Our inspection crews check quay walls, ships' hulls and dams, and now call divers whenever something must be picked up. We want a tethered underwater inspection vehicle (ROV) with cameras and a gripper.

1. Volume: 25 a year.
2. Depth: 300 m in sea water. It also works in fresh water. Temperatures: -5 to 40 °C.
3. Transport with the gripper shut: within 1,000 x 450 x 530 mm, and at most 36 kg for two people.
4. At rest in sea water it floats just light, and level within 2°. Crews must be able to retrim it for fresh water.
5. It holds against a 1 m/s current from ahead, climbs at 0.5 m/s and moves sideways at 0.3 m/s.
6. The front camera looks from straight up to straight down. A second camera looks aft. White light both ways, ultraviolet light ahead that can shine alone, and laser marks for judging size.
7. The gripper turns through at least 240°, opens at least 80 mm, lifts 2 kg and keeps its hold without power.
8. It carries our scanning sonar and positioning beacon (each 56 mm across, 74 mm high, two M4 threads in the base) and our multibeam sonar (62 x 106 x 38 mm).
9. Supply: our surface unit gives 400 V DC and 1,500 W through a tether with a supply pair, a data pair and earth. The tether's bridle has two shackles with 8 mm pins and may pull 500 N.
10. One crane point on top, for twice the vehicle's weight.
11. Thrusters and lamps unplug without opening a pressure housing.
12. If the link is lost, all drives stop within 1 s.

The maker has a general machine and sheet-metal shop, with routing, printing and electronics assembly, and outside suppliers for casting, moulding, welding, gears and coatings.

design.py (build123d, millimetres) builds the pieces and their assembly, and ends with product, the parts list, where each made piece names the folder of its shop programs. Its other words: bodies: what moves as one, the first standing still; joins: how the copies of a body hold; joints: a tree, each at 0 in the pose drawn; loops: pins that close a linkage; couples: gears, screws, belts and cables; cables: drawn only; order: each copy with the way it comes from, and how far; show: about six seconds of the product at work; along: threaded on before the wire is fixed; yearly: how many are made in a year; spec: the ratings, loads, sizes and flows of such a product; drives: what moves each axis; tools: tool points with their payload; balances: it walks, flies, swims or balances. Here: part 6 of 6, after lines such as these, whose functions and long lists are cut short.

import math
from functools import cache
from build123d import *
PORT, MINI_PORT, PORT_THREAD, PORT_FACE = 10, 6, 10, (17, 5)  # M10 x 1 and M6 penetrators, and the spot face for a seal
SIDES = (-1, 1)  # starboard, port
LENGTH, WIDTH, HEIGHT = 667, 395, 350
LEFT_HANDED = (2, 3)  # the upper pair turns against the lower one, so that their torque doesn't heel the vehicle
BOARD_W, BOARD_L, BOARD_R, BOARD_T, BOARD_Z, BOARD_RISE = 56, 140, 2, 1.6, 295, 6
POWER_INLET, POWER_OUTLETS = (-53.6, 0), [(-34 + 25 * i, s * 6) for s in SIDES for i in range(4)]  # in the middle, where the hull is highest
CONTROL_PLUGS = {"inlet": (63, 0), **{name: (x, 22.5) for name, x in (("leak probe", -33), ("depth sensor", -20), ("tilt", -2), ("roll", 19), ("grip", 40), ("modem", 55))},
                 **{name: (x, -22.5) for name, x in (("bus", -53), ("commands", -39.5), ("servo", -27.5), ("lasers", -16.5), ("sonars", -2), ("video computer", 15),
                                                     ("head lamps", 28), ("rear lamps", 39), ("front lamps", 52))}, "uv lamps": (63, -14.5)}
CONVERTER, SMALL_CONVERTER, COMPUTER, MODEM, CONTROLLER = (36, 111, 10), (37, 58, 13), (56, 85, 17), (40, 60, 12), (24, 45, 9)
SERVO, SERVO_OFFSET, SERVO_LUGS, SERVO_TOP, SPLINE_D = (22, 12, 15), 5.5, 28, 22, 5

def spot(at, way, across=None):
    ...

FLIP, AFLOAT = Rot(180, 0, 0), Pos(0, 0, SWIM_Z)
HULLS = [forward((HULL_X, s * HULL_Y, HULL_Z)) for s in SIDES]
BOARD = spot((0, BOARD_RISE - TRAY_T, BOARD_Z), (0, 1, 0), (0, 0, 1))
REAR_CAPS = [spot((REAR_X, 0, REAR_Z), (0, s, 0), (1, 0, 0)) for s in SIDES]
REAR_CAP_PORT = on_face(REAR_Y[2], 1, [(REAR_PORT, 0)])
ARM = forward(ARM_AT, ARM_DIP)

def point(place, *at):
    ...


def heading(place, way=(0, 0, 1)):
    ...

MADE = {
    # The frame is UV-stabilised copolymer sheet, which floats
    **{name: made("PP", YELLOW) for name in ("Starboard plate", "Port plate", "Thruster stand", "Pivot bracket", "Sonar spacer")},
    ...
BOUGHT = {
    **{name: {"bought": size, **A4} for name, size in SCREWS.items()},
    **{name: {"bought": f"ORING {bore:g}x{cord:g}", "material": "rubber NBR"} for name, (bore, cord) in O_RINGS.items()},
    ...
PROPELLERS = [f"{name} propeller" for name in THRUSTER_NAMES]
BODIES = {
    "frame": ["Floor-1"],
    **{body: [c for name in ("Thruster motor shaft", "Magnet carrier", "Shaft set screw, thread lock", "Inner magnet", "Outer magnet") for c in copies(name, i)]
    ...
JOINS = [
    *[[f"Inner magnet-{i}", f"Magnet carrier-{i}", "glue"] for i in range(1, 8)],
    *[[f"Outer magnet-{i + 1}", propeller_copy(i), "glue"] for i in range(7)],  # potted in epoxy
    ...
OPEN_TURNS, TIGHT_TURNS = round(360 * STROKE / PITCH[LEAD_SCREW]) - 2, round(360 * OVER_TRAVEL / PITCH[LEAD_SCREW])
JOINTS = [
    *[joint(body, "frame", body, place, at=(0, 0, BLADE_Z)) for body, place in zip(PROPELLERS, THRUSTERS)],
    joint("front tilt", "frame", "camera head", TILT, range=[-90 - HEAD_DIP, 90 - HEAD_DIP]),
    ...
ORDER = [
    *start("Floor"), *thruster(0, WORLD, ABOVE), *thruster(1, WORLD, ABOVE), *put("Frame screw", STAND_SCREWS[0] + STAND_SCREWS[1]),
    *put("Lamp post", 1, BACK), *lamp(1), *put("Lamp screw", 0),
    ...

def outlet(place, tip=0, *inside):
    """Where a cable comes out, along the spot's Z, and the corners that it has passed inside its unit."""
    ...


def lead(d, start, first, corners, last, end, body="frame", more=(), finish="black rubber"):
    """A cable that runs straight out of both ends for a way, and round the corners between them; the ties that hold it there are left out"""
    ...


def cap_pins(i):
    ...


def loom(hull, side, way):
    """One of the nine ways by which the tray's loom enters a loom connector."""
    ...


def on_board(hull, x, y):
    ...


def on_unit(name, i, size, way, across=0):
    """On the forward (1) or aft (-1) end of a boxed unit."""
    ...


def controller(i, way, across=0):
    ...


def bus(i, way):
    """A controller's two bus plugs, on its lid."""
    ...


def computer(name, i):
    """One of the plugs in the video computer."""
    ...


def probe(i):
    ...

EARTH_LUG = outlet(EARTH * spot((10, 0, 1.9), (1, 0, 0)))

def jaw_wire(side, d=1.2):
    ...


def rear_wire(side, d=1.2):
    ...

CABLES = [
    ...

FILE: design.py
    lead(5, on_unit("Main converter", 0, CONVERTER, 1), 1, [], 1, outlet(HULLS[0] * BOARD * spot((*POWER_INLET, BOARD_T + 3), (-1, 0, 0)))),  # 48 V bus
    lead(3, loom(0, -1, 0), 2, [(136, -111, 253), (337, -111, 252)], 2, controller(6, -1, -7)),  # phases of the lateral thruster
    lead(3, loom(0, 1, 0), 6, [(134, -96, 245), (245, -95, 243)], 1, controller(5, -1, 7)),  # phases of the vertical front thruster
    lead(3, loom(0, -1, 6), 1, [(153, -121, 243), (251, -119, 244)], 1, controller(4, -1, -7)),  # phases of the lower starboard thruster
    lead(3, loom(0, 1, 6), 2, [(130, -99, 242), (176, -102, 244)], 2, controller(3, -1, 7)),  # phases of the lower port thruster
    lead(3, loom(0, -1, 8), 3, [(141, -119, 239), (171, -117, 243)], 1, controller(2, -1, -7)),  # phases of the vertical rear thruster
    lead(3, loom(0, 1, 2), 1, [], 1, controller(1, -1, 0)),  # phases of the upper starboard thruster
    lead(3, loom(0, -1, 2), 1, [], 1, controller(0, -1, 0)),  # phases of the upper port thruster
    lead(3, on_board(0, *POWER_OUTLETS[0]), 30, [(304, -117, 288), (279, -117, 264), (257, -112, 244), (216, -110, 249)], 2, controller(0, 1, -6)),  # 48 V to controller 1
    lead(3, on_board(0, *POWER_OUTLETS[1]), 28, [(331, -115, 289), (287, -121, 268)], 5, controller(2, 1, 0)),  # 48 V to controller 3
    lead(3, on_board(0, *POWER_OUTLETS[2]), 28, [(345, -117, 287), (276, -129, 269)], 24, controller(4, -1, 0)),  # 48 V to controller 5
    lead(3, on_board(0, *POWER_OUTLETS[3]), 8, [(358, -108, 278), (271, -112, 265), (279, -106, 247), (331, -124, 231)], 3, controller(6, -1, -6)),  # 48 V to controller 7
    lead(3, on_board(0, *POWER_OUTLETS[4]), 30, [(304, -97, 288), (279, -97, 264), (263, -103, 252), (212, -103, 252)], 2, controller(1, 1, 6)),  # 48 V to controller 2
    lead(3, on_board(0, *POWER_OUTLETS[5]), 30, [(326, -98, 287), (290, -93, 270)], 5, controller(3, 1, 0)),  # 48 V to controller 4
    lead(3, on_board(0, *POWER_OUTLETS[6]), 28, [(350, -98, 288), (275, -86, 269)], 22, controller(5, -1, 0)),  # 48 V to controller 6
    lead(3, on_board(0, *POWER_OUTLETS[7]), 27, [(365, -104, 288), (299, -104, 279), (179, -99, 261), (84, -95, 260)], 3, cap_pins(2)),  # 48 V to the link
    lead(3, cap_pins(2), 14, [(85, -89, 263), (106, -109, 263), (118, -99, 250)], 6, loom(0, 1, 8)),  # white and ultraviolet lamps, from the link: two cores each
    lead(2, cap_pins(0), 4, [], 2, EARTH_LUG, finish="green plastic"),  # earth
    lead(2, EARTH_LUG, 4, [(114, -91, 257), (111, -90, 253)], 2, loom(0, 1, 4), finish="green plastic"),  # earth, on to the receptacles
    lead(3, cap_pins(0), 11, [], 9, cap_pins(2)),  # data pair of the tether
    lead(1.5, probe(0), 3, [(107, -112, 252), (115, -114, 263), (81, -111, 258)], 2, cap_pins(2)),  # leak probe, to the link
    lead(1.5, cap_pins(2), 3, [(70, -102, 258), (107, -111, 260), (123, -115, 251)], 1, controller(0, -1, -8)),  # bus, from the link
    lead(1.5, bus(0, 1), 4, [], 8, bus(1, -1)),  # bus
    lead(1.5, bus(1, 1), 5, [], 5, bus(3, -1)),  # bus
    lead(1.5, bus(3, 1), 5, [], 5, bus(2, -1)),  # bus
    lead(1.5, bus(2, 1), 5, [], 5, bus(4, -1)),  # bus
    lead(1.5, bus(4, 1), 4, [], 8, bus(5, -1)),  # bus
    lead(1.5, bus(5, 1), 5, [], 5, bus(6, -1)),  # bus
    # In the control hull
    lead(3, cap_pins(4), 6, [], 6, on_unit("Auxiliary converter", 0, SMALL_CONVERTER, -1)),  # 48 V from the link
    lead(3, on_board(1, *CONTROL_PLUGS["inlet"]), 10, [(306, 115, 273), (286, 115, 270), (257, 110, 253), (160, 113, 244)], 7, on_unit("Auxiliary converter", 0, SMALL_CONVERTER, 1)),  # 24 V
    lead(2, on_board(1, *CONTROL_PLUGS["depth sensor"]), 18, [(318, 128, 278), (283, 126, 265), (265, 126, 254)], 1, loom(1, 1, 2)),  # I2C of the depth sensor
    lead(2, on_board(1, *CONTROL_PLUGS["tilt"]), 17, [(336, 127, 279), (285, 124, 266), (265, 124, 254)], 1, loom(1, 1, 1)),  # tilt
    lead(2, on_board(1, *CONTROL_PLUGS["roll"]), 17, [(356, 127, 279), (287, 122, 267), (265, 121, 254)], 3, loom(1, 1, 0)),  # roll
    lead(2, on_board(1, *CONTROL_PLUGS["grip"]), 17, [(378, 128, 279), (285, 119, 266), (263, 119, 253)], 8, loom(1, 1, 3)),  # grip
    lead(2, on_board(1, *CONTROL_PLUGS["servo"]), 19, [(311, 87, 278), (289, 88, 269), (265, 88, 254)], 2, loom(1, -1, 2)),  # servo
    lead(2, on_board(1, *CONTROL_PLUGS["lasers"]), 17, [(322, 87, 279), (285, 90, 266), (265, 90, 254)], 20, loom(1, -1, 1)),  # lasers
    lead(2, on_board(1, *CONTROL_PLUGS["sonars"]), 17, [(336, 87, 279), (287, 92, 267), (265, 93, 254)], 24, loom(1, -1, 0)),  # 24 V to both sonars and the beacon
    lead(2, on_board(1, *CONTROL_PLUGS["head lamps"]), 17, [(366, 86, 279), (285, 95, 266), (265, 96, 254)], 7, loom(1, -1, 3)),  # head lamps
    lead(2, on_board(1, *CONTROL_PLUGS["rear lamps"]), 17, [(354, 95, 278), (295, 112, 272), (261, 117, 252)], 20, loom(1, 1, 6)),  # feed of the starboard rear lamp
    lead(2, on_board(1, *CONTROL_PLUGS["rear lamps"]), 19, [(379, 86, 283), (285, 98, 266), (265, 100, 254), (121, 110, 254), (107, 112, 260), (89, 115, 260)], 2, cap_pins(5)),  # feed of the port rear lamp
    lead(2, on_board(1, *CONTROL_PLUGS["front lamps"]), 16, [(381, 88, 283), (287, 100, 267), (261, 103, 252), (126, 99, 252), (104, 98, 261), (88, 96, 260)], 9, cap_pins(4)),  # feed of the white front lamps
    lead(2, on_board(1, *CONTROL_PLUGS["uv lamps"]), 5, [(376, 95, 286), (288, 105, 269), (256, 110, 245), (136, 109, 247), (104, 106, 261), (89, 102, 260)], 2, cap_pins(4)),  # feed of the ultraviolet lamp
    lead(2, on_board(1, *CONTROL_PLUGS["bus"]), 16, [(291, 84, 280), (279, 85, 268), (264, 86, 252), (132, 96, 249), (107, 93, 260), (84, 89, 260)], 2, cap_pins(4)),  # bus and the power hull's leak probe
    lead(2, on_board(1, *CONTROL_PLUGS["commands"]), 19, [(295, 88, 275), (243, 102, 246), (162, 103, 253)], 18, computer("Signal plug", 2)),  # pilot's commands, and the reports back
    lead(2, on_board(1, *CONTROL_PLUGS["video computer"]), 3, [(353, 85, 282), (303, 101, 273), (250, 107, 251), (164, 111, 248)], 17, computer("Signal plug", 0)),  # 5 V to the video computer
    lead(2, on_board(1, *CONTROL_PLUGS["modem"]), 20, [(420, 137, 277), (412, 140, 259), (408, 139, 254)], 3, on_unit("Tether modem", 0, MODEM, 1, -14)),  # 24 V to the modem
    lead(1.5, on_board(1, *CONTROL_PLUGS["leak probe"]), 15, [(291, 132, 278), (261, 127, 250), (111, 117, 243)], 2, probe(1)),  # leak probe
    lead(3, on_unit("Tether modem", 0, MODEM, -1, -6), 1, [(281, 112, 251), (272, 108, 266)], 3, computer("Ethernet plug", 0)),  # Ethernet of the modem
    lead(2, on_unit("Tether modem", 0, MODEM, -1, 3), 1, [(126, 106, 252), (103, 103, 261), (85, 99, 259)], 2, cap_pins(4)),  # data pair, from the link
    lead(2, computer("USB plug", 0), 15, [(246, 103, 239)], 3, loom(1, -1, 4)),  # USB of the front camera
    lead(2, computer("USB plug", 1), 15, [(248, 108, 231)], 28, loom(1, -1, 5)),  # USB of the rear camera
    lead(2, computer("Ethernet plug", 1), 12, [(271, 84, 252), (157, 80, 239)], 1, loom(1, -1, 6)),  # Ethernet of the multibeam sonar
    lead(2, computer("Signal plug", 1), 6, [(144, 113, 249), (112, 90, 249)], 1, loom(1, -1, 7)),  # RS-485 of the scanning sonar
    lead(2, computer("Signal plug", 3), 6, [(144, 86, 249)], 1, loom(1, -1, 8)),  # RS-485 of the beacon
    # In the rear camera
    lead(1, outlet(REAR_CAPS[1] * REAR_CAP_PORT[0] * Pos(1.5, 2) * FLIP, PORT_THREAD), 17, [(44, 24, 265)], 5, outlet(REAR_CAPS[1] * spot((1, SERVO[1] / 2, SERVO_TOP + 2), (0, 1, 0)))),  # servo, return
    lead(1, outlet(REAR_CAPS[1] * REAR_CAP_PORT[0] * Pos(1.5, 0) * FLIP, PORT_THREAD), 17, [(59, 22, 262)], 5, outlet(REAR_CAPS[1] * spot((3, SERVO[1] / 2, SERVO_TOP + 2), (0, 1, 0)))),  # servo, 5 V
    lead(1, outlet(REAR_CAPS[1] * REAR_CAP_PORT[0] * Pos(1.5, -2) * FLIP, PORT_THREAD), 18, [(40, 24, 261)], 6, outlet(REAR_CAPS[1] * spot((5, SERVO[1] / 2, SERVO_TOP + 2), (0, 1, 0)))),  # servo, signal
    *[wire(side) for wire in (rear_wire, jaw_wire) for side in SIDES]]


def turns(*counts):
    """The propellers' angles, from the turns of the four forward, the two vertical and the lateral one."""
    return {name: (-360 if i in LEFT_HANDED else 360) * counts[(0, 0, 0, 0, 1, 1, 2)[i]] for i, name in enumerate(PROPELLERS)}


SHOW = [
    {"light": True, "move": {**turns(4, -3, 0), "front tilt": -45, "rear tilt": 50}, "seconds": 1.5},  # lamps on, dive and run ahead
    {"move": {**turns(6, -4, 3), "front tilt": 30, "rear tilt": -40, "roll": 90}, "seconds": 1.3},  # sidle up to the find and look down at it
    {"move": {**turns(7, -5, 4), "lead screw": -OPEN_TURNS}, "seconds": 1},  # open the jaws
    {"move": {**turns(8, -5, 4), "lead screw": TIGHT_TURNS}, "seconds": 1},  # take hold
    {"move": {**turns(4, -1, 2), "front tilt": 0, "rear tilt": 0, "roll": -60}, "seconds": 1.4}]  # twist it free, back off and rise
product = {
    "name": "RB-600 underwater inspection ROV with gripper",
    "yearly": 25,
    "pieces": {**{name: {"folder": name.lower().replace(" ", "_"), **words} for name, words in MADE.items()}, **BOUGHT},
    "bodies": BODIES, "joins": JOINS, "joints": JOINTS,
    "loops": [{"between": [jaw, "push rod"], "type": "slot", "at": point(AFLOAT * ARM, 0, 0, 0), "axis": heading(ARM, (1, 0, 0)), "along": heading(ARM, (0, 1, 0))} for jaw in ("upper jaw", "lower jaw")],
    "couples": [{"follows": "grip", "drive": "lead screw", "ratio": -1 / 360, "between": ["Push rod-1", "Lead screw-1"]}],
    "drives": [
        *[{"joint": name, "by": [f"Thruster motor-{i}", f"Thruster motor shaft-{i}"], "rated": 0.5, "peak": 0.9, "speed": 18000} for i, name in enumerate(PROPELLERS, 1)],
        {"joint": "front tilt", "by": ["Gearmotor-1", "Gearmotor shaft-1"], "rated": 2, "peak": 3, "speed": 60},
        {"joint": "roll", "by": ["Gearmotor-2", "Gearmotor shaft-2"], "rated": 2, "peak": 3, "speed": 60},
        {"joint": "rear tilt", "by": ["Servo-1", "Servo output-1"], "rated": 0.06, "peak": 0.15, "speed": 200},
        {"joint": "lead screw", "by": ["Screw drive-1", "Lead screw-1"], "rated": 0.5, "peak": 0.6, "speed": 600}],
    "tools": [{"on": "Finger-3", "at": point(AFLOAT * ARM, 0, -0.5, 75), "payload_kg": 2}],
    "cables": CABLES, "order": ORDER,
    # It swims level and about 2 N light in sea water, its centre of buoyancy 29 above its centre of mass. Its trim weights lie abreast of both:
    # without them it is just light in fresh water, and as level.
    "balances": True,
    "show": SHOW,
    "spec": {"grams": 32000, "size": [877, WIDTH, None], "depth_m": 300, "volts": 400, "watts": 1500, "ip": 68, "celsius": [-5, 40]},
}
